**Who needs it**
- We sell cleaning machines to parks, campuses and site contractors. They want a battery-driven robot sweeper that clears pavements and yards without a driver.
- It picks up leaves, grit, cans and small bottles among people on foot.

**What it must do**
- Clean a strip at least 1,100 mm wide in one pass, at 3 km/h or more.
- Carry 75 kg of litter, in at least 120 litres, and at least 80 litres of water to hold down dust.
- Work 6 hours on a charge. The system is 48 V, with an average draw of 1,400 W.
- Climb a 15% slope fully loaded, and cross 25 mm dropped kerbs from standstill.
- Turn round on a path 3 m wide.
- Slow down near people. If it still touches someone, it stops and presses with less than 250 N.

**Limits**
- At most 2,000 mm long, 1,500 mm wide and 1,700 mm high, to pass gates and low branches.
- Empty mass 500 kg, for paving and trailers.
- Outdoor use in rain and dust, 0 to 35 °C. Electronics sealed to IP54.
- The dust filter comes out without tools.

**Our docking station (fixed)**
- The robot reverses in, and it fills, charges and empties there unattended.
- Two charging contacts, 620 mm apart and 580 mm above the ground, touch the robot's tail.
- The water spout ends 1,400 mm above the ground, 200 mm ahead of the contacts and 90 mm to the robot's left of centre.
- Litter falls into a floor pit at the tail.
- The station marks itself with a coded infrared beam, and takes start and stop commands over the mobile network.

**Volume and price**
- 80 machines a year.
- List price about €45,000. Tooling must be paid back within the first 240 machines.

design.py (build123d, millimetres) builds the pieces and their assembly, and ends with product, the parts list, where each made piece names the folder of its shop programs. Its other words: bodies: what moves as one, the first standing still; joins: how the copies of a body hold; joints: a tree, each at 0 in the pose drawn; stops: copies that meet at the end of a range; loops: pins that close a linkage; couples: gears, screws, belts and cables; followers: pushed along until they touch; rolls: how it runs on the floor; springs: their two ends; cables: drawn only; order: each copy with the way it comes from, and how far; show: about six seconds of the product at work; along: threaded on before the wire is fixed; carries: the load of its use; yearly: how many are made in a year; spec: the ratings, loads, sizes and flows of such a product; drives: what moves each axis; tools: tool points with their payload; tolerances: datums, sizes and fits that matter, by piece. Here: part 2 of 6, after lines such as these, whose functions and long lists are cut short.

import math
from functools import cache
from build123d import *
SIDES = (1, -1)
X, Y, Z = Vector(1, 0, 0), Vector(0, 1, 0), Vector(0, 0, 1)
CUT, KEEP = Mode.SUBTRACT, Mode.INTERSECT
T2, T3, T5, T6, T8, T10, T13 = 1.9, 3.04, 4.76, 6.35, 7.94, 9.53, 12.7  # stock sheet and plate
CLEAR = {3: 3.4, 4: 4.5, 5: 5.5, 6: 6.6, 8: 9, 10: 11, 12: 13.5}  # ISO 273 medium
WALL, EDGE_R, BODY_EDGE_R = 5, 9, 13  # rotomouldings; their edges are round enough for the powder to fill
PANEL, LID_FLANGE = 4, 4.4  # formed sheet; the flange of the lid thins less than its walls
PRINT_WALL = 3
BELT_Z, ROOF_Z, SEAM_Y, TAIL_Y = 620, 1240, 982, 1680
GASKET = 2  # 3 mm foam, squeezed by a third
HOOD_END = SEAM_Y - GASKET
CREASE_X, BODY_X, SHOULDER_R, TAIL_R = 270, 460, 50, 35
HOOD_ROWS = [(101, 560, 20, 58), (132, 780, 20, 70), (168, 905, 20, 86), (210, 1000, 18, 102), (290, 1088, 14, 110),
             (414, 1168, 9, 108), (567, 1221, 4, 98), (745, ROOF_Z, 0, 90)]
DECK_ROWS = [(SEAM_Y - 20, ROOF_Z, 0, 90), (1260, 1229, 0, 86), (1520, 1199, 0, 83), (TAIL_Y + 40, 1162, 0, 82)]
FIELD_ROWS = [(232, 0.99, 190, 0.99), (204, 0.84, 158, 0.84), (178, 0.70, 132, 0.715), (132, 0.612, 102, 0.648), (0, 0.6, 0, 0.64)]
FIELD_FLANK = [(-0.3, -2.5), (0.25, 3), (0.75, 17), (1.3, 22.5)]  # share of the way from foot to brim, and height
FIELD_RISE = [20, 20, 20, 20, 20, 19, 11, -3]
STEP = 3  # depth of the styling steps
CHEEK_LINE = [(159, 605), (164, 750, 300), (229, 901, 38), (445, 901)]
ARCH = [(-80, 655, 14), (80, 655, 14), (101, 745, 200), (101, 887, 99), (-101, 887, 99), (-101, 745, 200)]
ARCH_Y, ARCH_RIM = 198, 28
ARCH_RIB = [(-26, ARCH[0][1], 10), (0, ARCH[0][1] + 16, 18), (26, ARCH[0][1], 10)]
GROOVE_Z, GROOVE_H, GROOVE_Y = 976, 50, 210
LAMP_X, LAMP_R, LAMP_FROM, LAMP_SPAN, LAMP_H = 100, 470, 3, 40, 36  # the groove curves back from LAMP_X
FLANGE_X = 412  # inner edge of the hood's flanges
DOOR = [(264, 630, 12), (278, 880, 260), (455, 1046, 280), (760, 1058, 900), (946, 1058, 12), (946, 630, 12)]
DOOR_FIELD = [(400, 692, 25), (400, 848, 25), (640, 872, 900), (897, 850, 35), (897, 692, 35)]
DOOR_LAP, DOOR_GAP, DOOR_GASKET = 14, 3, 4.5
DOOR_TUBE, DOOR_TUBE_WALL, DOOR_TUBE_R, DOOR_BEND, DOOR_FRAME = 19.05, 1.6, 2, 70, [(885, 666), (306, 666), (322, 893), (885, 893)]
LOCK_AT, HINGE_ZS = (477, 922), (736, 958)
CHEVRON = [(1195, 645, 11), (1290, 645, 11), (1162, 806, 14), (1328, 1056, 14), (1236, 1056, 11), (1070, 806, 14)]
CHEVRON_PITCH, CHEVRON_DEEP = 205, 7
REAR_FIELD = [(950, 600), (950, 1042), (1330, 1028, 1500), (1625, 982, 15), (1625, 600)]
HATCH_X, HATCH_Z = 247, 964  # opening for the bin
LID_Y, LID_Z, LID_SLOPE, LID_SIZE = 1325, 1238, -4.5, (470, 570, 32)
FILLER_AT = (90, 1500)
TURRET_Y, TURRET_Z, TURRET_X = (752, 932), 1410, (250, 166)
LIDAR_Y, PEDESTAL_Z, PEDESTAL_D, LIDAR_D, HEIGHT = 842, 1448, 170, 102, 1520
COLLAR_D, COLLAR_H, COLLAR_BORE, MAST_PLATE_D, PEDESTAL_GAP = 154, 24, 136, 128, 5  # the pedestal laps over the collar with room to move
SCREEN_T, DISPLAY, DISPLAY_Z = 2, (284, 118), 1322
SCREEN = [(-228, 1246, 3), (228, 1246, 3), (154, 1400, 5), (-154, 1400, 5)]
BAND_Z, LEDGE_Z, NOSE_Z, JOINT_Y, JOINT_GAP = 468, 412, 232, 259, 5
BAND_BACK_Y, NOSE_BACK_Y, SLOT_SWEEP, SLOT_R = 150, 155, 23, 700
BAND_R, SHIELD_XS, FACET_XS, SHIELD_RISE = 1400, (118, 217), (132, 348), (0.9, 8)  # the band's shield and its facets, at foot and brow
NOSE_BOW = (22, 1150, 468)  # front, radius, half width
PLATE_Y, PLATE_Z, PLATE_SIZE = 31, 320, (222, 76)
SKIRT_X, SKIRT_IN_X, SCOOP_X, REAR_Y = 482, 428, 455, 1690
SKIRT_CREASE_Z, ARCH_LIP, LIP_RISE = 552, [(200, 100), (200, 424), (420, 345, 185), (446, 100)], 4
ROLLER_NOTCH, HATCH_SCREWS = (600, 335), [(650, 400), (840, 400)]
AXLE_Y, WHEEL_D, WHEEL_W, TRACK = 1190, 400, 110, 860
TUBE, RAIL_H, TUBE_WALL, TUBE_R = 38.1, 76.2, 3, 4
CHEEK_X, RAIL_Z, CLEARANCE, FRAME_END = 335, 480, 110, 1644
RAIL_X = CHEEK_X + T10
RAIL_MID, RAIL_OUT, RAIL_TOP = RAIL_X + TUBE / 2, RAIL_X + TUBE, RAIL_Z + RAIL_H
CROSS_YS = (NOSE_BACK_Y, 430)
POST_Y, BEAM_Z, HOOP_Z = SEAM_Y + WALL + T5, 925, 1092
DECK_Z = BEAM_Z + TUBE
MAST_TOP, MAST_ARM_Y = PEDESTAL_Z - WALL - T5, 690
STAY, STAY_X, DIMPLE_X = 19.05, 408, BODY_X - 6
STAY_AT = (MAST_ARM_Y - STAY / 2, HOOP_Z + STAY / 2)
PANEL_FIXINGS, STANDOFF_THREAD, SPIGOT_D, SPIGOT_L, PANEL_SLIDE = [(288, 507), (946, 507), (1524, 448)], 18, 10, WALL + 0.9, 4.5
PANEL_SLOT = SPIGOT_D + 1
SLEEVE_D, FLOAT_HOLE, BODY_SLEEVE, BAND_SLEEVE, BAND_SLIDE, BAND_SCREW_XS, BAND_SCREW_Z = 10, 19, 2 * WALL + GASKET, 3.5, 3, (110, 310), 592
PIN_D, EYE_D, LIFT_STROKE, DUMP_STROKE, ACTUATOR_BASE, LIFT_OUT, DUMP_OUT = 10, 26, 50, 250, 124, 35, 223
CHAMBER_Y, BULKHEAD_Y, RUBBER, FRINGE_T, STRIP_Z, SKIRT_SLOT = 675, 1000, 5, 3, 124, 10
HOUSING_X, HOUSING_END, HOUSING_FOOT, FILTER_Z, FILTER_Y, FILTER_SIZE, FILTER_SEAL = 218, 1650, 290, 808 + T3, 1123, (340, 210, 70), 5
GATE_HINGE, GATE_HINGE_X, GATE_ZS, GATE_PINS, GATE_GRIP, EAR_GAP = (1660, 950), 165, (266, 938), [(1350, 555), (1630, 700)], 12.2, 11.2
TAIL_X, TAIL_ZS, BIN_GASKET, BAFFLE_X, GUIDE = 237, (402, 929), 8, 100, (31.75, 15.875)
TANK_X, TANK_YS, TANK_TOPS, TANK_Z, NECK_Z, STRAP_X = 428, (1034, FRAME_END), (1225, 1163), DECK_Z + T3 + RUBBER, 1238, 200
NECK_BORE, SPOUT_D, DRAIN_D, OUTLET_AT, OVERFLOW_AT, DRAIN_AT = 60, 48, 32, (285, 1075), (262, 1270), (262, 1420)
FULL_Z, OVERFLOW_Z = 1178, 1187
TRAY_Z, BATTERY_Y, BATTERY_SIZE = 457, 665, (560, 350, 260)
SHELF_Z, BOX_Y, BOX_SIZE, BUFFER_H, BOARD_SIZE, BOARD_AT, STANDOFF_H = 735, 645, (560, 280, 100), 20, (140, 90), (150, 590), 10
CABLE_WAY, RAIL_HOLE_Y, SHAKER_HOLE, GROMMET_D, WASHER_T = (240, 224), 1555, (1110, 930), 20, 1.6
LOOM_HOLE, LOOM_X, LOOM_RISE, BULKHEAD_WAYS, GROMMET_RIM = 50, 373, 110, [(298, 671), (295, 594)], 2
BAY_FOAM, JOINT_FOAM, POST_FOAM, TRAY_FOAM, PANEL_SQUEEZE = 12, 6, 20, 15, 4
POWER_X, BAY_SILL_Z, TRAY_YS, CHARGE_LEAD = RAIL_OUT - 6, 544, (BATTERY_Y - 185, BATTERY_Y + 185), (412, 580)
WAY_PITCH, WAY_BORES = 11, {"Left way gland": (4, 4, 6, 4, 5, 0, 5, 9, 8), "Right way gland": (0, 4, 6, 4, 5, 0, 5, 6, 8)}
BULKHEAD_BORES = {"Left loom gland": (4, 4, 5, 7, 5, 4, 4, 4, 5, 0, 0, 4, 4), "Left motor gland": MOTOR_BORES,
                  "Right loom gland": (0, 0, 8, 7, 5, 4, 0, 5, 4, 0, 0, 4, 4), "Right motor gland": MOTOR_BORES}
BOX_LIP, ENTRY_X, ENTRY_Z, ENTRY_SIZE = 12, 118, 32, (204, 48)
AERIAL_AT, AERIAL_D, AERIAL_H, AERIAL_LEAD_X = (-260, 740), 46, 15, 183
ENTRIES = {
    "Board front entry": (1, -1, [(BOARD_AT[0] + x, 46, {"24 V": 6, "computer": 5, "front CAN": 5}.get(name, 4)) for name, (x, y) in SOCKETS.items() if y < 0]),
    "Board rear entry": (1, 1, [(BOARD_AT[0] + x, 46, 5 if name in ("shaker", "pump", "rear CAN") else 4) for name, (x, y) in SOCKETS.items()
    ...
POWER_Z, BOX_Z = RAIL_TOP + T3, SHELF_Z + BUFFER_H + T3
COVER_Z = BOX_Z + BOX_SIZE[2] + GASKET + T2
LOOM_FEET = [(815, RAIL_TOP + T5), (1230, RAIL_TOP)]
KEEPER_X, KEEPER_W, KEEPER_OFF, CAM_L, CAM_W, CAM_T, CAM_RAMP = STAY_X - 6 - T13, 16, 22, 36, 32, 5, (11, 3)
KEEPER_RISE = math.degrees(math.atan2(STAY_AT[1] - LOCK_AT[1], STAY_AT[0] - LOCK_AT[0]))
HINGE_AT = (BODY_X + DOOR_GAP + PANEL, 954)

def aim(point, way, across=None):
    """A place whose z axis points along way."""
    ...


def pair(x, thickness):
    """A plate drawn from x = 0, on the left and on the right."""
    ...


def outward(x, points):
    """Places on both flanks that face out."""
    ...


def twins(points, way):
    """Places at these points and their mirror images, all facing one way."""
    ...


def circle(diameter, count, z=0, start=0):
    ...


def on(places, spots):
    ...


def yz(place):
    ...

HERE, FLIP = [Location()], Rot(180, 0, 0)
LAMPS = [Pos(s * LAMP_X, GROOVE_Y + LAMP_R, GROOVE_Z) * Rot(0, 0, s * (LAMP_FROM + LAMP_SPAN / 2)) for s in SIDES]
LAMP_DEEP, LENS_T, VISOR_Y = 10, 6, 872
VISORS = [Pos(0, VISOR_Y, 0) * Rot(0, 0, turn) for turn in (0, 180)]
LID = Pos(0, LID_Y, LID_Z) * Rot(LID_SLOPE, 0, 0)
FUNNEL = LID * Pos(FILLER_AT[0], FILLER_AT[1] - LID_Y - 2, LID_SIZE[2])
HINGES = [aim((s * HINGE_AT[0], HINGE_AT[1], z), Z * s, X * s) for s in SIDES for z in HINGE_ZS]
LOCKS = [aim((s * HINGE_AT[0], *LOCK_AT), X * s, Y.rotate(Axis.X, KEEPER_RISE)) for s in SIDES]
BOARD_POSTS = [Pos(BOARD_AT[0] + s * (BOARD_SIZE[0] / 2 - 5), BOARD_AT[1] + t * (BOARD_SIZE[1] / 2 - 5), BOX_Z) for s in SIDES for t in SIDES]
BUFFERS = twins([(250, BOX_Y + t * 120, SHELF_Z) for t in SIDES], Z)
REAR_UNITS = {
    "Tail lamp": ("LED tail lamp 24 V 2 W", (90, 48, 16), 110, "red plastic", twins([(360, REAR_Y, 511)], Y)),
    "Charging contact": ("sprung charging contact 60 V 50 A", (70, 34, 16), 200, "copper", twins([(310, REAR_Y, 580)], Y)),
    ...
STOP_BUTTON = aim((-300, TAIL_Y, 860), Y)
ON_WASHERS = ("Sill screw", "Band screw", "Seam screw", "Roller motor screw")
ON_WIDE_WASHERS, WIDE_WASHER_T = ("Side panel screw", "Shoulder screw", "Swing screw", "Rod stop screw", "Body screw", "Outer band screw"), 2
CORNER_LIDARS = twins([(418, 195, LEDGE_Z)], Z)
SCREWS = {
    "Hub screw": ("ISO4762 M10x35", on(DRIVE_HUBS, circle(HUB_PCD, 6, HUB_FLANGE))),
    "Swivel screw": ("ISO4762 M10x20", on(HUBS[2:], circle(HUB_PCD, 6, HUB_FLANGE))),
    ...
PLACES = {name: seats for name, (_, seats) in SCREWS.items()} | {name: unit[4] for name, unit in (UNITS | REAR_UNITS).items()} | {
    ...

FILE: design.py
    "Tank guide": twins([(BAFFLE_X, y, DECK_Z + T3 + GUIDE[1] / 2) for y in (1130, 1490)], Y),
    "Tank strap": [Pos(s * STRAP_X, 0, 0) for s in SIDES],
    "Tank outlet": [aim((*OUTLET_AT, TANK_Z), -Z)], "Level sensor": [aim((-150, TANK_YS[0], z), -Y) for z in (TANK_Z + 30, FULL_Z)],  # empty, full
    "Overflow pipe": [aim((*OVERFLOW_AT, TANK_Z), -Z)], "Tank spigot": [aim((*DRAIN_AT, TANK_Z), -Z)],
    "Neck grommet": [Pos(*FILLER_AT, NECK_Z)],
    "Battery": [Pos(0, BATTERY_Y, TRAY_Z + T5)], "Rubber buffer": BUFFERS,
    "Electronics tray": [Pos(0, BOX_Y, BOX_Z)], "Electronics cover": [Pos(0, BOX_Y, BOX_Z)],
    "Box end": [Pos(0, BOX_Y, BOX_Z) * Rot(0, 0, turn) for turn in (0, 180)], "Box gasket": [Pos(0, BOX_Y, BOX_Z)],
    "Box spacer": on(SCREWS["Cover screw"][1], [Pos(0, 0, -T2 - GASKET)]), "Aerial": [Pos(*AERIAL_AT, COVER_Z)],
    **{name: [aim((s * ENTRY_X, BOX_Y + t * BOX_SIZE[1] / 2, BOX_Z + ENTRY_Z), Y * t)] for name, (s, t, _) in ENTRIES.items()},
    **{name: [Pos(s * CABLE_WAY[0], CABLE_WAY[1], POWER_Z)] for name, s in zip(WAY_BORES, SIDES)},
    "Bay sill": [Pos(0, 0, BAY_SILL_Z - T2 / 2) * Rot(0, turn, 0) for turn in (0, 180)],
    "Sill seal": [Pos(0, 0, BAY_SILL_Z + BAY_FOAM / 2) * Rot(0, turn, 0) for turn in (0, 180)],
    "Joint seal": [Pos(0, JOINT_Y + JOINT_FOAM / 2, 0) * Rot(0, 0, turn) for turn in (0, 180)],
    "Post seal": [Pos(0, SEAM_Y + WALL + POST_FOAM / 2, 0) * Rot(0, 0, turn) for turn in (0, 180)],
    "Board standoff": BOARD_POSTS, "Controller board": [Pos(*BOARD_AT, BOX_Z + STANDOFF_H)],
    "Washer": [seat * Pos(0, 0, -WASHER_T) for name in ON_WASHERS for seat in SCREWS[name][1]],
    "Wide washer": [seat * Pos(0, 0, -WIDE_WASHER_T) for name in ON_WIDE_WASHERS for seat in SCREWS[name][1]],
    "Body sleeve": on(SCREWS["Body screw"][1], [Pos(0, 0, -WIDE_WASHER_T - BODY_SLEEVE)]),
    "Band sleeve": on(SCREWS["Outer band screw"][1], [Pos(0, 0, -WIDE_WASHER_T - BAND_SLEEVE)]),
    "Grommet": twins([(RAIL_MID, RAIL_HOLE_Y, RAIL_TOP)], Z), "Shaker grommet": [aim((HOUSING_X + T3, *SHAKER_HOLE), X)],
    "Loom bracket": [Pos(0, y, z) * Rot(0, 0, turn) for y, z in LOOM_FEET for turn in (0, 180)],
    "Loom grommet": [place for y, z in LOOM_FEET for place in twins([(LOOM_X, y - T5 / 2, z + LOOM_RISE)], -Y)],
    **{name: [place] for name, place in zip(BULKHEAD_BORES, twins([(x, BULKHEAD_Y, z) for x, z in BULKHEAD_WAYS], -Y))},
    "Corner lidar": CORNER_LIDARS, "Top lidar": [Pos(0, LIDAR_Y, PEDESTAL_Z)],
    "Sonar": [Pos(0, 20 + SLOT_R / math.cos(math.radians(SLOT_SWEEP)), 440) * Rot(0, 0, s * 18) * aim((0, -SLOT_R, 0), -Y) for s in SIDES],
    "Number plate": [aim((0, PLATE_Y, PLATE_Z), -Y)],
    "Lamp housing": LAMPS, "Camera visor": VISORS,
    "Camera": [aim((0, 153, 1007), (0, -1, -0.3)), *(aim((s * 79, 174, 1016), (s * 0.66, -0.72, -0.3)) for s in SIDES), aim((0, ARCH_Y - 8, 825), -Y)],
    "Depth camera": [aim((0, 162, GROOVE_Z - 8), -Y), *on(VISORS, [aim((485.5, 0, 1079), (26, 0, -35), Y)])],
    "Display": [aim((0, TURRET_Y[0], DISPLAY_Z), Y)],
    "Door gasket": pair(BODY_X + DOOR_GAP - DOOR_GASKET, DOOR_GASKET), "Hinge leaf": HINGES, "Door lock": LOCKS,
    "Door frame": [Pos(s * (BODY_X + DOOR_GAP - DOOR_TUBE / 2), 0, 0) for s in SIDES],
    "Top lid": [LID], "Water inlet": [FUNNEL], "Stop button": [STOP_BUTTON],
}
PLACES |= {f"{name} clip": on(PLACES[f"{name} pin"], [Pos(0, 0, -grip - 1.3)])
           for name, grip in (("Actuator", EYE_D), ("Tailgate", EAR_GAP + 2 * T5), ("Tailgate link", GATE_GRIP))}
PLACES["Spigot grommet"] = PLACES["Overflow pipe"] + PLACES["Tank spigot"]
PLACES["Port grommet"] = PLACES["Sonar"] + PLACES["Tank outlet"] + PLACES["Level sensor"]
PLACES |= {name: PLACES[like] for like, names in {
    "Hub bearing cup": ["Hub bearing cone"], "Traction reducer": ["Traction motor", "Traction brake", "Traction encoder"],
    "Drive rim": ["Drive tyre"], "Front rim": ["Front tyre"], "Front bearing outer ring": ["Front bearing inner ring"],
    "Link fork": ["Head upright"], "Brush gearmotor": ["Brush shaft"], "Bumper bar": ["Safety edge"], "Roller core": ["Roller bristles"],
    "Roller bearing": ["Roller bearing ring"], "Bin bearing": ["Bin bearing ring"], "Roller motor": ["Roller motor rotor"], "Fan": ["Fan impeller"],
    "Top lidar": ["Top lidar window", "Lidar pedestal"], "Corner lidar": ["Corner lidar window"], "Lamp housing": ["LED strip", "Lamp lens"],
    "Swing housing": ["Swing core", "Swing post"], "Bumper rod": ["Bumper spring"], "Arm bearing": ["Arm bearing ring"],
    "Hinge leaf": ["Hinge flap"], "Door lock": ["Lock cam", "Lock nut", "Lock grip"], "Stop button": ["Stop button head"],
}.items() for name in names}


def unit_screws(way, level):
    """The screws of the units that stand on one plate."""
    return [seat for seat in PLACES["Unit screw"] if abs(seat.position.dot(way) - level - 3) < 0.1]


def rear_screws(*names):
    """The screws of these units at the rear, the left ones first."""
    return [seat for name in names for _, size, _, _, places in [REAR_UNITS[name]] for seat in on(places, circle(size[0] + 16, 2, 3))]


# Nuts that give thin sheet, tube and mouldings their threads: the pieces that hold them, the screws, and the depth under the screws' heads
SIDE_PANELS, NUT_HOLE = ["Left side panel", "Right side panel"], {"Rivet nut": 9, "Small rivet nut": 6, "Clinch nut": 8.7, "Small clinch nut": 6.4}
NUTS = {
    "Rivet nut": [(["Nose"], PLACES["Nose screw"], T5), (SIDE_PANELS, PLACES["Sill screw"], WALL + WASHER_T),
                  (["Band"], PLACES["Band screw"], T3 + WASHER_T), (["Band"], PLACES["Outer band screw"], BAND_SLEEVE + WIDE_WASHER_T),
                  (["Rail"], PLACES["Tray screw"], T5 + T3), (["Bearer"], PLACES["Deck screw"], T3),
                  (["Cross tube"], sorted(PLACES["Power plate screw"], key=yz), T3), (SIDE_PANELS[1:], PLACES["Hatch screw"], T3),
                  (["Tank deck", "Rear beam"], PLACES["Strap screw"], T2), (["Rear body"], PLACES["Seam screw"], WASHER_T + WALL + GASKET)],
    "Small rivet nut": [*((SIDE_PANELS, rear_screws(name), 3) for name in ("Tail lamp", "Charging contact", "Tail sonar", "Corner sonar")),
                        (["Rear body"], rear_screws("Start panel", "Warning light", "Rear cameras", "Dock receiver", "Door buffer") + PLACES["Stop button screw"], 3),
                        (["Rear body"], PLACES["Lid screw"], LID_FLANGE),
                        (["Nose"], PLACES["Corner lidar screw"], 3), (["Hood"], PLACES["Louvre screw"], PRINT_WALL),
                        (["Hood"], PLACES["Lamp screw"], LAMP_DEEP + LENS_T), (["Hood"], PLACES["Hinge screw"], DOOR_GAP),
                        (["Turret"], PLACES["Turret screw"], WALL + GASKET), (["Top lid"], PLACES["Funnel screw"], PRINT_WALL)],
    "Clinch nut": [(["Chamber door"], PLACES["Skirt screw"], 2 * T3 + RUBBER), (["Roller hood"], PLACES["Front flap screw"], 2 * T3 + FRINGE_T),
                   (["Bulkhead"], PLACES["Flap screw"], T3 + RUBBER + T5), (["Bulkhead"], PLACES["Cover knob"], T3 + GASKET + T5),
                   (["Body rail"], PLACES["Body screw"], WIDE_WASHER_T + BODY_SLEEVE + T5), (["Shelf"], BUFFERS, T3)],
    "Small clinch nut": [(["Power plate"], unit_screws(Z, POWER_Z), 3 + T3), (["Electronics tray"], unit_screws(Z, BOX_Z), 3 + T3),
                         (["Electronics tray"], PLACES["Cover screw"], T2 + GASKET + T3), (["Left housing wall"], unit_screws(X, HOUSING_X + T3), 3 + T3)],
    "Weld nut": [(["Battery tray"], PLACES["Battery screw"], 4 + T5)],
}


def nut_places(nut, seats, depth):
    """Rivet nuts are set from the screw's side, the others from behind."""
    return on(seats, [Pos(0, 0, -depth) * (Location() if "rivet" in nut.lower() else FLIP)])


PLACES |= {nut: [place for _, seats, depth in rows for place in nut_places(nut, seats, depth)] for nut, rows in NUTS.items()}


def at_x(x):
    """Sketch plane with (y, z) coordinates; it extrudes toward +x."""
    return Plane.YZ.offset(x)


def at_y(y):
    """Sketch plane with (x, z) coordinates; it extrudes toward the nose."""
    return Plane.XZ.offset(-y)


def at_z(z):
    return Plane.XY.offset(z)


def outline(corners, grow=0):
    """A sketch through corners (u, v) or (u, v, radius), grown all round."""
    with BuildSketch() as sketch:
        Polygon(*[c[:2] for c in corners], align=None)
        for u, v, radius in (c for c in corners if len(c) > 2):
            fillet(sketch.vertices().sort_by_distance((u, v, 0))[0], radius)
        if grow:
            offset(amount=grow)
    return sketch.sketch


def rect(u0, u1, v0, v1, radius=0):
    return [(u, v, radius) if radius else (u, v) for u, v in ((u0, v0), (u1, v0), (u1, v1), (u0, v1))]


def both(half):
    """A half outline, completed by its mirror image."""
    return half + [(-c[0], *c[1:]) for c in reversed(half) if c[0]]


def pad(corners, plane, depth, mode=Mode.ADD, grow=0, edge=0, taper=0):
    """Extrudes an outline into the part being built; edge rounds both its ends."""
    sketch = outline(corners, grow) if isinstance(corners, list) else corners
    with BuildPart() as feature:
        extrude(plane * sketch, amount=depth, taper=taper)
        if edge:
            ends = feature.faces().filter_by(plane)
            fillet([e for face in ends for e in face.edges()], edge)
    add(feature.part, mode=mode)


def boss(points, d, plane, depth, mode=Mode.ADD):
    """Round bosses, or with CUT holes, from a plane."""
    with BuildSketch(plane) as sketch:
        with Locations(*points):
            Circle(d / 2)
    extrude(sketch.sketch, amount=depth, mode=mode)


def turned(profile, mode=Mode.ADD):
    """Revolves a half section (radius, z) about z."""
    revolve(Plane.XZ * outline(profile), Axis.Z, mode=mode)


def drill(seats, d, depth=30, above=0, mode=CUT):
    """Holes that start at each seat and run against its z axis."""
    with Locations(*[s * Pos(0, 0, (above - depth) / 2) for s in seats]):
        Cylinder(d / 2, depth + above, mode=mode)


# ---------------------------------------------------------------- Outer forms; w gives the same form one wall further in

def profile_points(rows, depths):
    """The crease of these rows, moved inward by a depth at each row."""
    points = [Vector(0, y, z) for y, z, *_ in rows]
    run = [sum((b - a).length for a, b in zip(points[:k], points[1:])) for k in range(len(points))]
    ways = [(points[1] - points[0]).normalized(), Y] if rows is HOOD_ROWS else [Y, (points[-1] - points[-2]).normalized()]
    crease = Edge.make_spline(points, ways, parameters=run, scale=False)
    moved = [p + crease.tangent_at(p).cross(X) * d for p, d in zip(points, depths)]
    return Edge.make_spline(moved, ways, parameters=run, scale=False)


def side_section(rows, x, depths):
    top = profile_points(rows, depths)
    first, last = top @ 0, top @ 1
    if rows is HOOD_ROWS:
        rest = [last, Vector(0, SEAM_Y + 40, last.Z), Vector(0, SEAM_Y + 40, first.Z), first]
    else:
        rest = [last, Vector(0, last.Y, BELT_Z - 60), Vector(0, first.Y, BELT_Z - 60), first]
    return Pos(x, 0, 0) * Wire([top, *(Edge.make_line(a, b) for a, b in zip(rest, rest[1:]))])


def crowned(rows, half, depths):
    middle = [d - r[2] for d, r in zip(depths, rows)]
    return Solid.make_loft([side_section(rows, -half, depths), side_section(rows, 0, middle), side_section(rows, half, depths)])


@cache
def green_form(front, w):
    """Crowned middle, two falling shoulders and flat sides."""
    rows = HOOD_ROWS if front else DECK_ROWS
    crease, side, span, level = CREASE_X - w / 4, BODY_X - w, BODY_X - CREASE_X, [w] * len(rows)
    falls = [r[3] * (side - CREASE_X) / span + w * math.hypot(1, r[3] / span) for r in rows]
    with BuildPart() as form:
        add(crowned(rows, crease, level))
        for s in SIDES:
            add(Solid.make_loft([side_section(rows, s * crease, level), side_section(rows, s * side, falls)], ruled=True))
        rims = [e for e in form.edges() if abs(abs((e @ 0.5).X) - side) < 0.01 and (e @ 0.5).Z > 900]
        fillet(rims, SHOULDER_R - w)
    return form.part


def hood_field(w):
    """The raised field in front of the turret."""
    def ring(share, lift):
        share += 0.008 * w
        points, places = [], [(x + share * (x1 - x), t + share * (t1 - t)) for x, t, x1, t1 in FIELD_ROWS]
        for x, t in places + [(-x, t) for x, t in places[-2::-1]]:
            depths = [0.94 * w - lift - r[2] * (1 - (x / CREASE_X) ** 2) for r in HOOD_ROWS]
            points.append(profile_points(HOOD_ROWS, depths).position_at(t) + X * x)
        return points

    def closed(points):
        return Wire([Edge.make_spline(points, parameters=list(range(len(points)))), Edge.make_line(points[-1], points[0])])

    flank = [ring(*station) for station in FIELD_FLANK]
    rings = [[Vector(p.X, p.Y + 60, 1000) for p in flank[0]], *flank, [Vector(p.X, p.Y, 1350) for p in flank[-1]]]
    with BuildPart() as field:
        add(Solid.make_loft([closed(r) for r in rings], ruled=True))
        add(crowned(HOOD_ROWS, CREASE_X, [w - rise for rise in FIELD_RISE]), mode=KEEP)
    return field.part


def rounded(core, w, gather=0, radius=EDGE_R):
    """A moulding is its core grown by a radius, which rounds every outside edge; behind these edges the powder gathers."""
    depth = radius + gather * w / WALL
    return offset(core(depth).solid(), depth - w, mode=Mode.PRIVATE)


@cache
def on_hood(x, z):
    """Point and normal of the hood's front."""
    return green_form(True, 0).find_intersection_points(Axis((x, 0, z), Y))[0]


def hood_step(line, run_out, w):
    """What a styling step takes off the hood: a flank along the line, and a floor that runs out to its right."""
    count = round(line.length / 20)
    stations = [on_hood(p.X, p.Y) for p in line.positions([k / count for k in range(count + 1 - line.is_closed)])]
    spine = Edge.make_spline([point for point, _ in stations], periodic=line.is_closed)
    section = [(11 + 0.25 * w, 2.5), (0.35 * w, -STEP), (-2, -STEP - 0.2), (-2 - run_out * (STEP + 2.5), 2.5)]
    fades = [0] * count if line.is_closed else [0] * (count - 2) + [0.5, 2, STEP + 1]
    rails = [Edge.make_spline([p + n.cross(spine.tangent_at(p)) * u + n * (v + fade - w) for (p, n), fade in zip(stations, fades)],
                              periodic=line.is_closed, parameters=list(range(count + 1))) for u, v in section]
    faces = [Face.make_surface_from_curves(a, b) for a, b in zip(rails, rails[1:] + rails[:1])]
    if not line.is_closed:
        faces += [Face(Wire.make_polygon([rail @ end for rail in rails])) for end in (0, 1)]
    return Solid(Shell(faces))


@cache
def hood_core(w):
    turn = math.radians(56)
    knee = LAMP_X + LAMP_R * math.tan(turn / 2)
    end = (knee + 300 * math.cos(turn), GROOVE_Y + 300 * math.sin(turn))
    with BuildPart() as hood:
        add(green_form(True, w))
        pad(rect(0, HOOD_END - w, BELT_Z + w, HEIGHT), at_x(-500), 1000, KEEP)
        pad(both([(knee, GROOVE_Y, LAMP_R), (*end, 12), (end[0], 60, 12)]), at_z(GROOVE_Z - GROOVE_H / 2 - w), GROOVE_H + 2 * w, CUT, grow=w, edge=6.5 + w)
        pad(ARCH[:1] + ARCH_RIB + ARCH[1:], at_y(ARCH_Y + w), 180, CUT, grow=w, edge=6 + w)
    return hood.part


@cache
def hood_form(w):
    shell, field = rounded(hood_core, w, 0.5, BODY_EDGE_R), hood_field(w)
    with BuildLine(mode=Mode.PRIVATE) as line:
        FilletPolyline([c[:2] for c in CHEEK_LINE], radius=[c[2] for c in CHEEK_LINE[1:-1]])
    cheek, rim = hood_step(line.wire(), 7, w), hood_step(outline(ARCH, ARCH_RIM).wire().mirror(Plane.YZ), 3.5, w)
    dimple = ring([(0, 0), (17 + 0.3 * w, 0, 6 + w), (32 + 0.3 * w, 10), (0, 10)])  # sinks the shoulder screw
    with BuildPart() as hood:
        add([shell, field])
        add([cheek, cheek.mirror(Plane.YZ), rim, *(place * dimple for place in outward(DIMPLE_X - w, [STAY_AT]))], mode=CUT)
    return hood.part


def lid_plane(lift=0):
    return Plane(LID).offset(lift)


def lid_outline(inset=0):
    a, b = LID_SIZE[0] / 2 - inset, LID_SIZE[1] / 2 - inset
    return rect(-a, a, -b, b, 90 - inset)


@cache
def rear_core(w):
    with BuildPart() as rear:
        add(green_form(False, w))
        pad(rect(SEAM_Y + w, TAIL_Y - w, BELT_Z + w, HEIGHT), at_x(-500), 1000, KEEP)
        fillet([e for e in rear.edges() if abs(abs((e @ 0.5).X) - CREASE_X) < 5 and (e @ 0.5).Z > 1150], TAIL_R + 5 - w)
        fillet(rear.faces().sort_by(Axis.Y)[-1].edges().filter_by(lambda e: (e @ 0.5).Z > BELT_Z + 20), TAIL_R - w)
        for s in SIDES:
            pad(REAR_FIELD, at_x(s * (BODY_X - STEP - w)), s * 60, CUT, grow=w, edge=5 + w)
            for k in range(2):
                chevron = [(y + k * CHEVRON_PITCH - 14 * k * (z > 1000), z - 24 * k * (z > 1000), r) for y, z, r in CHEVRON]
                pad(chevron, at_x(s * (BODY_X - STEP - CHEVRON_DEEP - w)), s * 60, CUT, grow=w, edge=7 + w)
    return rear.part


@cache
def rear_form(w):
    shell = rounded(rear_core, w, 0.5, BODY_EDGE_R)
    with BuildPart() as rear:
        add(shell)
        loft([lid_plane(-drop - w) * outline(lid_outline(0.52 * w - 6 - 0.7 * drop)) for drop in (46, 0)])  # plinth of the lid
        top = rear.faces().filter_by(lid_plane()).sort_by(Axis.Z)[-1]
        feet = [e for f in rear.faces() if set(f.edges()) & set(top.edges()) for e in f.edges() if e.distance_to(top) > 1]
        fillet(feet, 9 + w)
        fillet(rear.faces().filter_by(lid_plane()).sort_by(Axis.Z)[-1].edges(), EDGE_R - w)
    return rear.part


def bow(front, radius, half, inset, back=400):
    """Plan of the black nose pieces: a bowed front with round corners."""
    with BuildSketch() as plan:
        with Locations((0, front + radius)):
            Circle(radius - inset)
        with Locations((0, 0)):
            Rectangle(2 * (half - inset), 2 * back, mode=KEEP)
        fillet(plan.vertices().group_by(Axis.Y)[0], 95 - inset)
    return plan.sketch


def band_plan(front, half, inset, back, share):
    """The band's bow, with a raised shield in its middle; share runs from 0 at the foot to 1 at the brow."""
    shield, facet, rise = (a + share * (b - a) for a, b in (SHIELD_XS, FACET_XS, SHIELD_RISE))
    radius, side = BAND_R - inset, half - inset

    def point(x, lift=0):
        return x, front + BAND_R - lift - math.sqrt(radius ** 2 - x ** 2)

    with BuildSketch() as plan:
        with BuildLine():
            RadiusArc(point(-shield, rise), point(shield, rise), -radius)
            for s in SIDES:
                Line(point(s * shield, rise), point(s * facet))
                RadiusArc(point(s * facet), point(s * side), -s * radius)
            Polyline(point(side), (side, back), (-side, back), point(-side))
        make_face()
        fillet([plan.vertices().sort_by_distance((*point(s * side), 0))[0] for s in SIDES], 95 - inset)
    return plan.sketch


@cache
def band_form(w):
    with BuildPart() as band:
        levels = [(BAND_Z + w, 44, 461, w, 0), (545, 40, 471, w, 0.6), (598 - 0.5 * w, 40, 471, w, 1), (BELT_Z - w, 70 - 0.43 * w, 476, 14 + 0.67 * w, 1)]
        loft([at_z(z) * band_plan(front, half, inset, JOINT_Y - w, share) for z, front, half, inset, share in levels], ruled=True)
        fillet(band.edges().filter_by(lambda e: abs((e @ 0.5).Z - levels[2][0]) < 0.01 and (e @ 0.5).Y < JOINT_Y - 10), EDGE_R - w)
        fillet(band.edges().group_by(Axis.Z)[0].filter_by(lambda e: (e @ 0.5).Y < JOINT_Y - 10), EDGE_R - w)
        pad(rect(-390, 390, BAND_BACK_Y, 400, 12), at_z(400), 300, CUT, grow=w)
        fillet([e for e in band.edges() if (e @ 0.5).Y > BAND_BACK_Y - 8 and abs((e @ 0.5).X) < 398 and abs((e % 0.5).Z) < 0.01], 6 - w)
    return band.part


@cache
def nose_core(w):
    face = both([(296, NOSE_Z, 25), (345, 312, 160), (440, 372, 100), (490, 384), (490, BAND_Z - 2)])
    slot = both([(0, 20, SLOT_R), (365, 20 + 365 * math.tan(math.radians(SLOT_SWEEP)), 90), (372, 330, 12), (560, 330, 12), (560, -60, 12)])
    with BuildPart() as nose:
        pad(bow(*NOSE_BOW, w, JOINT_Y - w), at_z(200), 300)
        pad(face, at_y(300), 320, KEEP, grow=-w)
        pad(slot, at_z(LEDGE_Z - w), 120, CUT, grow=w, edge=4 + w)  # the corner lidars look along this slot
        pad(bow(*NOSE_BOW, 50 - w), at_z(150), 215 + w, CUT, edge=8 + w)  # room for the front wheel and the brush heads
        a, b = PLATE_SIZE[0] / 2 + 6, PLATE_SIZE[1] / 2 + 6
        pad(rect(-a, a, PLATE_Z - b, PLATE_Z + b, 8), at_y(PLATE_Y + w), 40, CUT, grow=w, edge=3 + w)  # seat of the number plate
        pad(rect(-205, 205, NOSE_BACK_Y, 400, 12), at_z(300), 250, CUT, grow=w)
    return nose.part


@cache
def nose_form(w):
    return rounded(nose_core, w)


@cache
def skirt_core(w, notched):
    side = [(JOINT_Y + JOINT_GAP, 640), (JOINT_Y + JOINT_GAP, 381, 12), (385, 325, 150), (402, 135, 14), (1190, 135), (1190, 198), (1480, 198, 40),
            (1720, 440), (1720, 640)]
    section = [(HATCH_X, 100), (SKIRT_X, 100), (SKIRT_X, SKIRT_CREASE_Z, 25), (SKIRT_X - 7, 606, 14), (BODY_X + 3, BELT_Z, 14), (HATCH_X, BELT_Z)]
    scoop = [(575, 250, 30), (885, 250, 30), (905, 440, 30), (560, 440, 30), (590, 350, 120)]
    with BuildPart() as skirt:
        pad(rect(100, SKIRT_X + 0.5, 100, REAR_Y, 55), at_z(100), 560, grow=-w)
        pad(section, at_y(1750), 1600, KEEP, grow=-w)
        with BuildPart(mode=CUT) as hollow:
            loft([at_x(SCOOP_X - w + rise) * outline(scoop, 0.3 * w + 1.4 * rise + 1) for rise in (0, 32)])
            fillet(hollow.edges().group_by(Axis.X)[0], 6 + w)
        with Locations(at_x(SCOOP_X - 4 - w).location * Pos(AXLE_Y, WHEEL_D / 2)):  # flare of the wheel arch
            Cone(345 - 0.3 * w, 262 - 0.3 * w, 44, align=(Align.CENTER, Align.CENTER, Align.MIN))
        loft([at_x(SKIRT_X + LIP_RISE - w - drop) * outline(ARCH_LIP, 3 * drop - 0.16 * w) for drop in (LIP_RISE + 1, 0)])  # lip of the brush's arch
        if notched:
            pad(rect(ROLLER_NOTCH[0], AXLE_Y, 50, ROLLER_NOTCH[1], 25), at_x(200), 320, CUT, grow=w)
        pad(side, at_x(200), 320, KEEP, grow=-w)
        pad(rect(AXLE_Y - 230, AXLE_Y + 230, -300, WHEEL_D + 30, 229), at_x(200), 320, CUT, grow=w)
        pad([(200, LEDGE_Z, 8), (505, LEDGE_Z, 8), (462, BAND_Z + 4, 8), (200, BAND_Z + 4, 8)], at_x(SCOOP_X - 2 - w), 60, CUT, grow=w, edge=3 + w)
        pad(rect(100, SKIRT_IN_X, 100, REAR_Y - 42, 15), at_z(50), 650, CUT, grow=w)
    return skirt.part

@cache
def skirt_form(w, notched=False):
    return rounded(lambda depth: skirt_core(depth, notched), w)


def turret_form(w):
    (front, back), (foot, top) = TURRET_Y, TURRET_X
    lean = (foot - top) / (TURRET_Z - ROOF_Z)
    levels = [(z, foot - lean * (z - ROOF_Z) - w * (math.hypot(1, lean) - 1)) for z in (ROOF_Z + GASKET + w, TURRET_Z - w)]
    with BuildPart() as turret:
        loft([at_z(z) * outline(both([(half, front, 11), (half, front + 65, 60), (half - 14, back, 14)]), -w) for z, half in levels])
        fillet([e for face in turret.faces().filter_by(Plane.XY) for e in face.edges()], 7 - w)
        with Locations((0, LIDAR_Y, TURRET_Z - 10)):
            Cone(COLLAR_D / 2 + 1 - w, COLLAR_D / 2 - w, COLLAR_H + 10 - w, align=(Align.CENTER, Align.CENTER, Align.MIN))
        fillet(turret.edges().group_by(Axis.Z)[-1], 8 - w)
        fillet(turret.edges().filter_by(lambda e: e.is_closed and e.center().Z < TURRET_Z + 1), 4 + w)
    return turret.part


def pod_form(w):
    """Nose pod: a brow, a front facet and two corner facets over a base that lies in the lamp groove."""
    levels = [(GROOVE_Z - 23 + w, 162, 70, 100, 176), (GROOVE_Z + 10, 162, 50, 96, 205), (1042, 144, 54, 108, 190), (1100, 144, 54, 100, 190)]
    with BuildPart() as pod:
        loft([at_z(z) * outline(both([(nose, front, 10), (half, corner, 10), (half, 330)]), -w) for z, front, nose, half, corner in levels], ruled=True)
        pad([(120, 900), (120, 1033), (215, 1084, 60), (320, 1088), (320, 900)], at_x(-150), 300, KEEP, grow=-w)
    return pod.part


def visor_form(w):
    """Hood of a shoulder camera, about its middle in y."""
    with BuildPart() as visor:
        pad([(425, 1066), (BODY_X + 8, 1066, 6), (503, 1092, 8), (470, 1146, 60), (425, 1166)], at_y(100), 200, grow=-w)
        pad([(400, -92), (BODY_X, -88, 30), (510, -58), (510, 58), (BODY_X, 88, 30), (400, 92)], at_z(1050), 140, KEEP, grow=-w)
    return visor.part


# ---------------------------------------------------------------- Holes for the screws

def screw_size(name):
    standard, size = SCREWS[name][0].split()
    return standard, *map(float, size.lstrip("M").split("x"))


def seen_from(piece, places):
    return [PLACES.get(piece, HERE)[0].inverse() * place for place in places]


def clear_holes(piece, *names, play=0, mode=CUT):
    for name in names:
        _, d, length = screw_size(name)
        drill(seen_from(piece, PLACES[name]), CLEAR[round(d)] + play, length + 4, 1, mode)


def tapped_holes(piece, *names, mode=CUT):
    """Threads at their major diameter; pilot holes for screws that cut their own."""
    for name in names:
        standard, d, length = screw_size(name)
        drill(seen_from(piece, PLACES[name]), round(0.78 * d, 1) if standard == "TAPPING" else d, length + 4, mode=mode)


def nut_holes(piece, mode=CUT):
    for nut, d in NUT_HOLE.items():
        for hosts, seats, depth in NUTS[nut]:
            if piece in hosts:
                drill(seen_from(piece, nut_places(nut, seats, depth)), d, 14, 1, mode)


def slots(points, d, travel, angle, plane, depth):
    """Slots that reach from travel[0] to travel[1] on either side of each point."""
    with BuildSketch(plane) as sketch:
        with Locations(*[Pos(*point) * Rot(0, 0, angle) * Pos(sum(travel) / 2, 0) for point in points]):
            SlotCenterToCenter(travel[1] - travel[0], d)
    extrude(sketch.sketch, amount=depth, mode=CUT)


# ---------------------------------------------------------------- Body

HOOD_FLOOR_WINDOW = rect(-FLANGE_X, FLANGE_X, 192, SEAM_Y + 40, 30)
SEAM_WINDOW = (-FLANGE_X, FLANGE_X, BELT_Z - 60, HOOP_Z + 48)
DOOR_SEAT = [(min(y, 914), z, max(r, 24)) for y, z, r in DOOR]
MAST_WINDOW = rect(-110, 110, LIDAR_Y - 70, LIDAR_Y + 70, 25)
REAR_FLOOR_WINDOW = rect(-444, 444, SEAM_Y + WALL - 0.8, TAIL_Y - 26, 6)
TANK_WINDOW = rect(-170, 170, LID_Y - 245, LID_Y - 35, 40)  # service opening under the lid
HATCH = rect(-HATCH_X, HATCH_X, BELT_Z - 60, HATCH_Z, 8)


def make_hood():
    with BuildPart() as hood:
        add(hood_form(0))
        add(hood_form(WALL), mode=CUT)
        with BuildPart(mode=CUT):
            pad(HOOD_FLOOR_WINDOW, at_z(BELT_Z - 1), EDGE_R + 2)
            pad(rect(*SEAM_WINDOW), at_y(HOOD_END + 1), EDGE_R + 2)
            boss([(x, SEAM_WINDOW[3]) for x in SEAM_WINDOW[:2]], 24, at_y(HOOD_END + 1), EDGE_R + 2)
            pad(MAST_WINDOW, at_z(ROOF_Z - 10), 12)
            for s in SIDES:
                pad(DOOR_SEAT, at_x(s * (BODY_X - WALL - 5)), s * 12, grow=-DOOR_LAP)
            boss([(0, 708), (0, 764)], 46, at_y(ARCH_Y + 8), 10)  # air and sound behind the louvres
            boss([(0, 825)], 28, at_y(ARCH_Y + 8), 10)
            boss([(0, GROOVE_Z)], 28, at_y(GROOVE_Y + 8), 10)
            drill(on(LAMPS, [aim((0, -LAMP_R, 0), -Y)]), 9, 8, 2, Mode.ADD)
            drill(outward(BODY_X, [(VISOR_Y, 1094)]), 20, 8, 2, Mode.ADD)
            clear_holes("Hood", "Pod screw", "Visor screw", "Turret screw", mode=Mode.ADD)
            drill(PLACES["Sill screw"] + PLACES["Seam screw"], 7.5, 9, 1, Mode.ADD)
            drill(PLACES["Body screw"], FLOAT_HOLE, 9, 1, Mode.ADD)
            drill(PLACES["Shoulder screw"], 12, 9, 1, Mode.ADD)
            nut_holes("Hood", Mode.ADD)
    return hood.part


def make_rear_body():
    with BuildPart() as body:
        add(rear_form(0))
        add(rear_form(WALL), mode=CUT)
        with BuildPart(mode=CUT):
            pad(REAR_FLOOR_WINDOW, at_z(BELT_Z - 1), BODY_EDGE_R + 3)
            pad(TANK_WINDOW, at_z(LID_Z - 10), 40)
            pad(rect(*SEAM_WINDOW, 30), at_y(SEAM_Y + EDGE_R + 1), EDGE_R + 2)
            pad(HATCH, at_y(TAIL_Y + 1), 30)
            boss([FILLER_AT], 100, at_z(NECK_Z), -30)
            drill(PLACES["Body screw"], FLOAT_HOLE, 15, mode=Mode.ADD)
            drill(PLACES["Warning light"] + PLACES["Rear cameras"] + PLACES["Start panel"] + PLACES["Dock receiver"] + [STOP_BUTTON], 32, 8, 2, Mode.ADD)
            nut_holes("Rear body", Mode.ADD)
    return body.part


def make_band():
    with BuildPart() as band:
        add(band_form(0))
        add(band_form(WALL), mode=CUT)
        nut_holes("Band")
    return band.part


def make_nose():
    with BuildPart() as nose:
        add(nose_form(0))
        add(nose_form(WALL), mode=CUT)
        nut_holes("Nose")
        tapped_holes("Nose", "Number plate screw")
        drill(PLACES["Sonar"], GROMMET_D, 8, 2)
        drill(twins([(40, NOSE_BACK_Y, 420)], Y), 16, 8, 2)  # sonar cables
    return nose.part


def side_panel(notched):
    with BuildPart() as panel:
        add(skirt_form(0, notched))
        add(skirt_form(WALL, notched), mode=CUT)
        boss(PANEL_FIXINGS, 28, at_x(SKIRT_IN_X + 12), 60, CUT)
        boss(PANEL_FIXINGS[1:2], SPIGOT_D + 0.5, at_x(SKIRT_IN_X - 1), WALL + 3, CUT)
        slots(PANEL_FIXINGS[::2], PANEL_SLOT, (-PANEL_SLIDE, PANEL_SLIDE), 0, at_x(SKIRT_IN_X - 1), WALL + 3)
        nut_holes("Left side panel")
        drill(PLACES["Tail lamp"] + PLACES["Charging contact"] + PLACES["Tail sonar"], 16, 45, 2)
        drill(PLACES["Corner sonar"], 16, 58, 2)
    return panel.part


def make_left_side_panel():
    return side_panel(False)


def make_right_side_panel():
    blank = mirror(side_panel(True), Plane.YZ)
    with BuildPart() as panel:
        add(blank)
        drill(PLACES["Hatch screw"], NUT_HOLE["Rivet nut"], 14)
    return panel.part


def make_roller_hatch():
    (front, top), (_, z) = ROLLER_NOTCH, HATCH_SCREWS[0]
    with BuildPart() as hatch:
        pad([(front + 6, 135, 10), (958, 135, 10), (958, 250, 200), (992, top - 5, 8), (866, top - 5, 5), (866, z + 20, 12), (front + 30, z + 20, 12),
             (front + 30, top - 10, 10), (front + 6, top - 30, 10)], at_x(-SCOOP_X), -T3)
        clear_holes("Roller hatch", "Hatch screw", play=0.9)
    return hatch.part


def door_form(w):
    """The door's sheet as it lies on the forming tool, with its sunken field."""
    with BuildPart() as form:
        pad(rect(230, 980, 600, 1090), at_x(HINGE_AT[0] - 30 - w), 30)
        loft([at_x(HINGE_AT[0] - w + rise) * outline(DOOR_FIELD, rise + 0.41 * w) for rise in (-6, 2)], mode=CUT)
        fillet(form.faces().sort_by(Axis.X)[-1].inner_wires()[0].edges(), 8 - w)
    return form.part


@cache
def make_left_door():
    with BuildPart() as door:
        add(door_form(0))
        add(door_form(PANEL), mode=CUT)
        pad(DOOR, at_x(BODY_X - 20), 40, KEEP)
        boss([LOCK_AT], 19.5, at_x(BODY_X), 20, CUT)
    return door.part


def make_right_door():
    return mirror(make_left_door(), Plane.YZ)


def door_frame_path():
    with BuildLine(Plane.YZ) as path:
        FilletPolyline(DOOR_FRAME, radius=DOOR_BEND)
    return Wire(path.line.edges())


def make_door_frame():
    """A square tube, bonded inside the door, presses the gasket along the edges that lie far from lock and hinges."""
    path = door_frame_path()
    with BuildPart() as frame:
        with BuildSketch(Plane(path @ 0, X, path % 0)):
            RectangleRounded(DOOR_TUBE, DOOR_TUBE, DOOR_TUBE_R)
            offset(amount=-DOOR_TUBE_WALL, mode=CUT)
        sweep(path=path)
    return frame.part


def make_door_gasket():
    """Its hollow is not drawn"""
    with BuildPart() as gasket:
        pad(DOOR_SEAT, at_x(0), DOOR_GASKET, grow=-2)
        pad(DOOR_SEAT, at_x(0), DOOR_GASKET, CUT, grow=1 - DOOR_LAP)
    return gasket.part


def pan_form(size, rim, radius, w, flange=PANEL):
    """A formed pan on its flange, which lies on z = 0."""
    a, b, height = size[0] / 2 - rim, size[1] / 2 - rim, size[2]
    with BuildPart() as pan:
        pad(rect(-a - 50, a + 50, -b - 50, b + 50), at_z(-20), 20 + (0 if w else flange))
        loft([at_z(z) * outline(rect(-a, a, -b, b, radius), -0.25 * z - 1.03 * w) for z in (-2, height - w)])
        fillet(pan.edges().group_by(Axis.Z)[-1], 10 - w)
        fillet(pan.faces().filter_by(Plane.XY).sort_by(Axis.Z)[1].inner_wires()[0].edges(), 3.5 + w)
    return pan.part


def lid_form(w):
    return pan_form(LID_SIZE, 18, 72, w, LID_FLANGE)


def make_top_lid():
    with BuildPart() as lid:
        add(lid_form(0))
        add(lid_form(PANEL), mode=CUT)
        pad(lid_outline(), at_z(-5), 50, KEEP)
        clear_holes("Top lid", "Lid screw")
        nut_holes("Top lid")
        drill(seen_from("Top lid", [FUNNEL]), 50, 8, 2)
    return lid.part


TAIL_COVER = (2 * TAIL_X, TAIL_ZS[1] - TAIL_ZS[0], 28)


def tail_form(w):
    return pan_form(TAIL_COVER, 46, 40, w)


def make_tail_cover():
    with BuildPart() as cover:
        add(tail_form(0))
        add(tail_form(PANEL), mode=CUT)
        Box(*TAIL_COVER[:2], 100, mode=KEEP)
        clear_holes("Tail cover", "Tail cover screw")
    return cover.part


def make_water_inlet():
    """Open trough that the dock fills; its spout, under a strainer, is sealed in the tank's neck."""
    spout = Plane(FUNNEL.inverse() * Pos(*FILLER_AT, FUNNEL.position.Z))
    with BuildPart() as inlet:
        for w, mode in ((0, Mode.ADD), (PRINT_WALL, CUT)):
            loft([at_z(w) * outline(rect(-122, 122, -48, 48, 28), -w), at_z(44) * outline(rect(-142, 142, -66, 66, 40), -w)], mode=mode)
        pad([(-80, 24), (80, 42), (80, 60), (-80, 60)], at_x(-160), 320, CUT)
        with BuildPart():
            boss([(0, 0)], SPOUT_D, spout.offset(5), -41)
            boss([(0, 0)], SPOUT_D - 2 * PRINT_WALL, spout.offset(5), -41, CUT)
            split(bisect_by=at_z(0), keep=Keep.BOTTOM)
        with BuildSketch():
            with GridLocations(4, 0, 10, 1):
                Rectangle(2.4, SPOUT_D)
            Circle(SPOUT_D / 2 - PRINT_WALL - 0.5, mode=KEEP)
        extrude(amount=PRINT_WALL, mode=CUT)
        clear_holes("Water inlet", "Funnel screw")
    return inlet.part


TURRET_FLOOR_WINDOW = rect(-190, 190, LIDAR_Y - 70, LIDAR_Y + 70, 25)
DISPLAY_OPENING = rect(-DISPLAY[0] / 2 - 2, DISPLAY[0] / 2 + 2, DISPLAY_Z - DISPLAY[1] / 2 - 2, DISPLAY_Z + DISPLAY[1] / 2 + 2, 6)


def make_turret():
    with BuildPart() as turret:
        add(turret_form(0))
        add(turret_form(WALL), mode=CUT)
        pad(TURRET_FLOOR_WINDOW, at_z(ROOF_Z + GASKET), WALL + 2, CUT)
        pad(DISPLAY_OPENING, at_y(TURRET_Y[0]), -WALL - 2, CUT)
        boss([(0, LIDAR_Y)], COLLAR_BORE, at_z(TURRET_Z + COLLAR_H), -WALL - 2, CUT)
        nut_holes("Turret")
    return turret.part


def make_lidar_pedestal():
    """Takes the lidar on the bench, and is screwed to the mast from above; its skirt keeps the rain out of the turret's collar."""
    r, foot = PEDESTAL_D / 2, TURRET_Z + PEDESTAL_GAP - PEDESTAL_Z
    with BuildPart() as pedestal:
        turned([(0, 0), (r - 1, 0, 8), (r + 1, foot), (r + 1 - PRINT_WALL, foot), (r - 1 - PRINT_WALL, -WALL, 4), (0, -WALL)])
        boss([(0, 36)], 16, at_z(0), -WALL, CUT)
        clear_holes("Lidar pedestal", "Lidar screw", "Pedestal screw")
    return pedestal.part


def make_turret_gasket():
    with BuildPart() as gasket:
        pad(rect(-226, 226, TURRET_Y[0] + 8, TURRET_Y[1] - 8, 8), at_z(ROOF_Z), GASKET + 1)
        pad(TURRET_FLOOR_WINDOW, at_z(ROOF_Z), GASKET + 1, CUT)
        clear_holes("Turret gasket", "Turret screw", play=2.5)
    return gasket.part


def make_seam_gasket():
    """Seals the seam over the roof and down both flanks."""
    foot, shoulder = BELT_Z + 15, ROOF_Z - HOOD_ROWS[-1][3]
    section = both([(BODY_X, foot - 60), (BODY_X, shoulder, SHOULDER_R), (CREASE_X, ROOF_Z, 40)])
    with BuildPart() as gasket:
        pad(section, at_y(SEAM_Y), GASKET + 1, grow=-BODY_EDGE_R)
        pad(section, at_y(SEAM_Y), GASKET + 1, CUT, grow=-BODY_EDGE_R - 35)
        drill(PLACES["Seam screw"], CLEAR[6], 12)
        drill(PLACES["Body screw"], SLEEVE_D + 1, 12)
        pad(rect(-500, 500, foot, HEIGHT), at_y(SEAM_Y), GASKET + 1, KEEP)
    return gasket.part


def make_display_window():
    with BuildPart() as window:
        pad(SCREEN, at_y(TURRET_Y[0]), SCREEN_T)
    return window.part


def depth_camera_slot(place):
    pad(rect(-47, 47, -7.3, 7.3, 5), Plane(place).offset(-5), 8, CUT)


def make_nose_pod():
    with BuildPart() as pod:
        add(pod_form(0))
        add(pod_form(PRINT_WALL), mode=CUT)
        with BuildPart(mode=CUT):
            add(Pos(0, -0.8, 0.6) * green_form(True, 0))
            pad(rect(-120, 120, 900, GROOVE_Z + GROOVE_H / 2 - 3), at_y(GROOVE_Y - 3), 100, CUT)
        for seat in PLACES["Pod screw"]:
            boss([(seat.position.X, seat.position.Z)], 12, at_y(GROOVE_Y), 29)
        tapped_holes("Nose pod", "Pod screw")
        for place in PLACES["Camera"][:3]:
            boss([(0, 0)], 27, Plane(place).offset(-1), -9)
            drill([place], 28, 1, 6)
            drill([place], 20.3, 12)
        depth_camera_slot(PLACES["Depth camera"][0])
    return pod.part


def make_camera_visor():
    with BuildPart() as visor:
        add(visor_form(0))
        with BuildPart(mode=CUT):
            add(visor_form(PRINT_WALL))
            boss([(t * 68, 1098) for t in SIDES], 13, at_x(BODY_X - 5), 60, CUT)
        with BuildPart(mode=CUT):  # clears the shoulder
            pad([(400, 1000), (BODY_X, 1000), (BODY_X, 1151, SHOULDER_R), (400, 1179.4)], at_y(120), 240)
            pad(rect(400, 443.5, 1000, 1200), at_y(120), 240)
        tapped_holes("Camera visor", "Visor screw")
        depth_camera_slot(seen_from("Camera visor", PLACES["Depth camera"])[1])
    return visor.part


def make_louvre():
    with BuildPart() as louvre:
        pad(ARCH[:1] + ARCH_RIB + ARCH[1:], at_y(ARCH_Y), PRINT_WALL, grow=-6.5)
        front = ARCH_Y - PRINT_WALL
        for z in range(685, 779, 31):
            pad([(front + 1, z + 11), (front - 9, z + 3, 6), (front - 9, z - 6), (front + 1, z - 6)], at_x(-41), 82)
            pad([(ARCH_Y + 1, z + 7), (front - 6.5, z + 1), (front - 6.5, z - 7), (ARCH_Y + 1, z - 7)], at_x(-38), 76, CUT)
        boss([(0, 825)], 40, at_y(ARCH_Y), 7)
        boss([(0, 825)], 20.3, at_y(ARCH_Y), 7, CUT)
        clear_holes("Louvre", "Louvre screw")
    return louvre.part


def lamp_arc(r0, r1, height, span, mode=Mode.ADD):
    """A curved bar about the lamp's centre, r0 and r1 measured from the floor of the groove."""
    section = Plane.XZ.rotated((0, 0, -90 - span / 2)) * outline(rect(LAMP_R + r0, LAMP_R + r1, -height / 2, height / 2))
    revolve(section, Axis.Z, span, mode=mode)


def make_lamp_housing():
    with BuildPart() as housing:
        lamp_arc(0, LAMP_DEEP, LAMP_H, LAMP_SPAN)
        lamp_arc(PRINT_WALL, LAMP_DEEP + 1, LAMP_H - 5, LAMP_SPAN - 7, CUT)
        drill([aim((0, -LAMP_R - 5, 0), -Y)], 9, 8)
        clear_holes("Lamp housing", "Lamp screw")
    return housing.part


def make_lamp_lens():
    with BuildPart() as lens:
        lamp_arc(LAMP_DEEP, LAMP_DEEP + LENS_T, LAMP_H, LAMP_SPAN)
        clear_holes("Lamp lens", "Lamp screw", play=0.5)
    return lens.part


def make_number_plate():
    with BuildPart() as plate:
        pad(rect(-PLATE_SIZE[0] / 2, PLATE_SIZE[0] / 2, -PLATE_SIZE[1] / 2, PLATE_SIZE[1] / 2, 4), at_z(0), T2)
        clear_holes("Number plate", "Number plate screw")
    return plate.part


# ---------------------------------------------------------------- Welded frame

def box_tube(length, height=TUBE):
    """Rectangular tube along z, its height along y."""
    pad(rect(-TUBE / 2, TUBE / 2, -height / 2, height / 2, TUBE_R), at_z(0), length)
    pad(rect(-TUBE / 2, TUBE / 2, -height / 2, height / 2, TUBE_R), at_z(0), length, CUT, grow=-TUBE_WALL)


def folded(points, t, radius):
    """Section of a bent sheet: points follow one face, and the metal lies to their left."""
    ways = [(Vector(b) - Vector(a)).normalized() for a, b in zip(points, points[1:])]
    near, far = [], []
    for p, a, b in zip(points, ways[:1] + ways, ways + ways[-1:]):
        q, turn = Vector(p) + Z.cross(a + b) * t / (1 + a.dot(b)), a.cross(b).Z
        near.append((*p, radius + t * (turn > 0)) if turn else p)
        far.append((q.X, q.Y, radius + t * (turn < 0)) if turn else (q.X, q.Y))
    return near + far[::-1]


def make_rail():
    with BuildPart() as rail:
        box_tube(FRAME_END - CROSS_YS[0], RAIL_H)
        nut_holes("Rail")
        drill(seen_from("Rail", PLACES["Grommet"]), GROMMET_D, 5)  # tail lamp's cable
    return rail.part


def make_cross_tube():
    with BuildPart() as tube:
        box_tube(2 * RAIL_X, RAIL_H)
        nut_holes("Cross tube")
    return tube.part


def plain_tube(length):
    with BuildPart() as tube:
        box_tube(length)
    return tube.part


def make_front_post():
    return plain_tube(HOOP_Z - RAIL_TOP)


def make_rear_post():
    return plain_tube(BEAM_Z - RAIL_TOP)


def make_top_beam():
    return plain_tube(2 * RAIL_OUT)


def make_outrigger():
    return plain_tube(RAIL_X - HOUSING_X - T3 - T13)


def make_mast_arm():
    return plain_tube(POST_Y - MAST_ARM_Y)


def make_mast():
    return plain_tube(MAST_TOP - HOOP_Z - TUBE)


def make_rear_beam():
    with BuildPart() as beam:
        box_tube(2 * RAIL_OUT)
        nut_holes("Rear beam")
    return beam.part


def make_bearer():
    with BuildPart() as bearer:
        box_tube(FRAME_END - POST_Y - 2 * TUBE)
        nut_holes("Bearer")
    return bearer.part


def make_mast_plate():
    with BuildPart() as plate:
        boss([(0, 0)], MAST_PLATE_D, at_z(0), T5)
        boss([(0, 36), (0, 0)], 16, at_z(0), T5, CUT)
        drill(seen_from("Mast plate", PLACES["Lidar screw"]), 12, 1, T5 + 1)  # room for the heads
        tapped_holes("Mast plate", "Pedestal screw")
    return plate.part


def make_shoulder_stay():
    with BuildPart() as stay:
        pad(rect(-STAY / 2, STAY / 2, -STAY / 2, STAY / 2), at_z(0), 2 * STAY_X)
        tapped_holes("Shoulder stay", "Shoulder screw")
        drill(seen_from("Shoulder stay", PLACES["Shoulder spacer"]), 5, 21)
    return stay.part


def make_lock_keeper():
    """Hangs from the shoulder stay by a notch."""
    (y, z), half, reach = STAY_AT, STAY / 2, math.dist(LOCK_AT, STAY_AT)
    with BuildPart() as keeper:
        pad([(KEEPER_OFF, -KEEPER_W / 2, 2), (reach, -KEEPER_W - 2), (reach, KEEPER_W + 2), (KEEPER_OFF, KEEPER_W / 2, 2)],
            Plane((0, *LOCK_AT), Y.rotate(Axis.X, KEEPER_RISE), X), T13)
        pad(rect(y - half, y + half, z - half, z + half), at_x(0), T13, CUT)
    return keeper.part


def sleeve(outer, bore, length, edge=0.5):
    with BuildPart() as part:
        turned(rect(bore / 2, outer / 2, 0, length))
        chamfer(part.edges().filter_by(GeomType.CIRCLE).group_by(SortBy.RADIUS)[-1].sort_by(Axis.Z)[-1], edge)
    return part.part


def make_shoulder_spacer():
    return sleeve(18, 6.6, DIMPLE_X - WALL - STAY_X)


def make_panel_standoff():
    shoulder, r = SKIRT_IN_X - RAIL_OUT, SPIGOT_D / 2
    end = shoulder + SPIGOT_L
    return ring([(2.5, 0), (11, 0), (11, shoulder - 0.5), (10.5, shoulder), (r, shoulder), (r, end - 0.5), (r - 0.5, end), (3, end),
                 (3, end - STANDOFF_THREAD), (2.5, end - STANDOFF_THREAD)])


def make_panel_tab():
    y, z = PANEL_FIXINGS[2]
    with BuildPart() as tab:
        pad([(y - 30, RAIL_Z), (y - 20, z - 20, 12), (y + 20, z - 20, 12), (y + 30, RAIL_Z)], at_x(0), T10)
    return tab.part
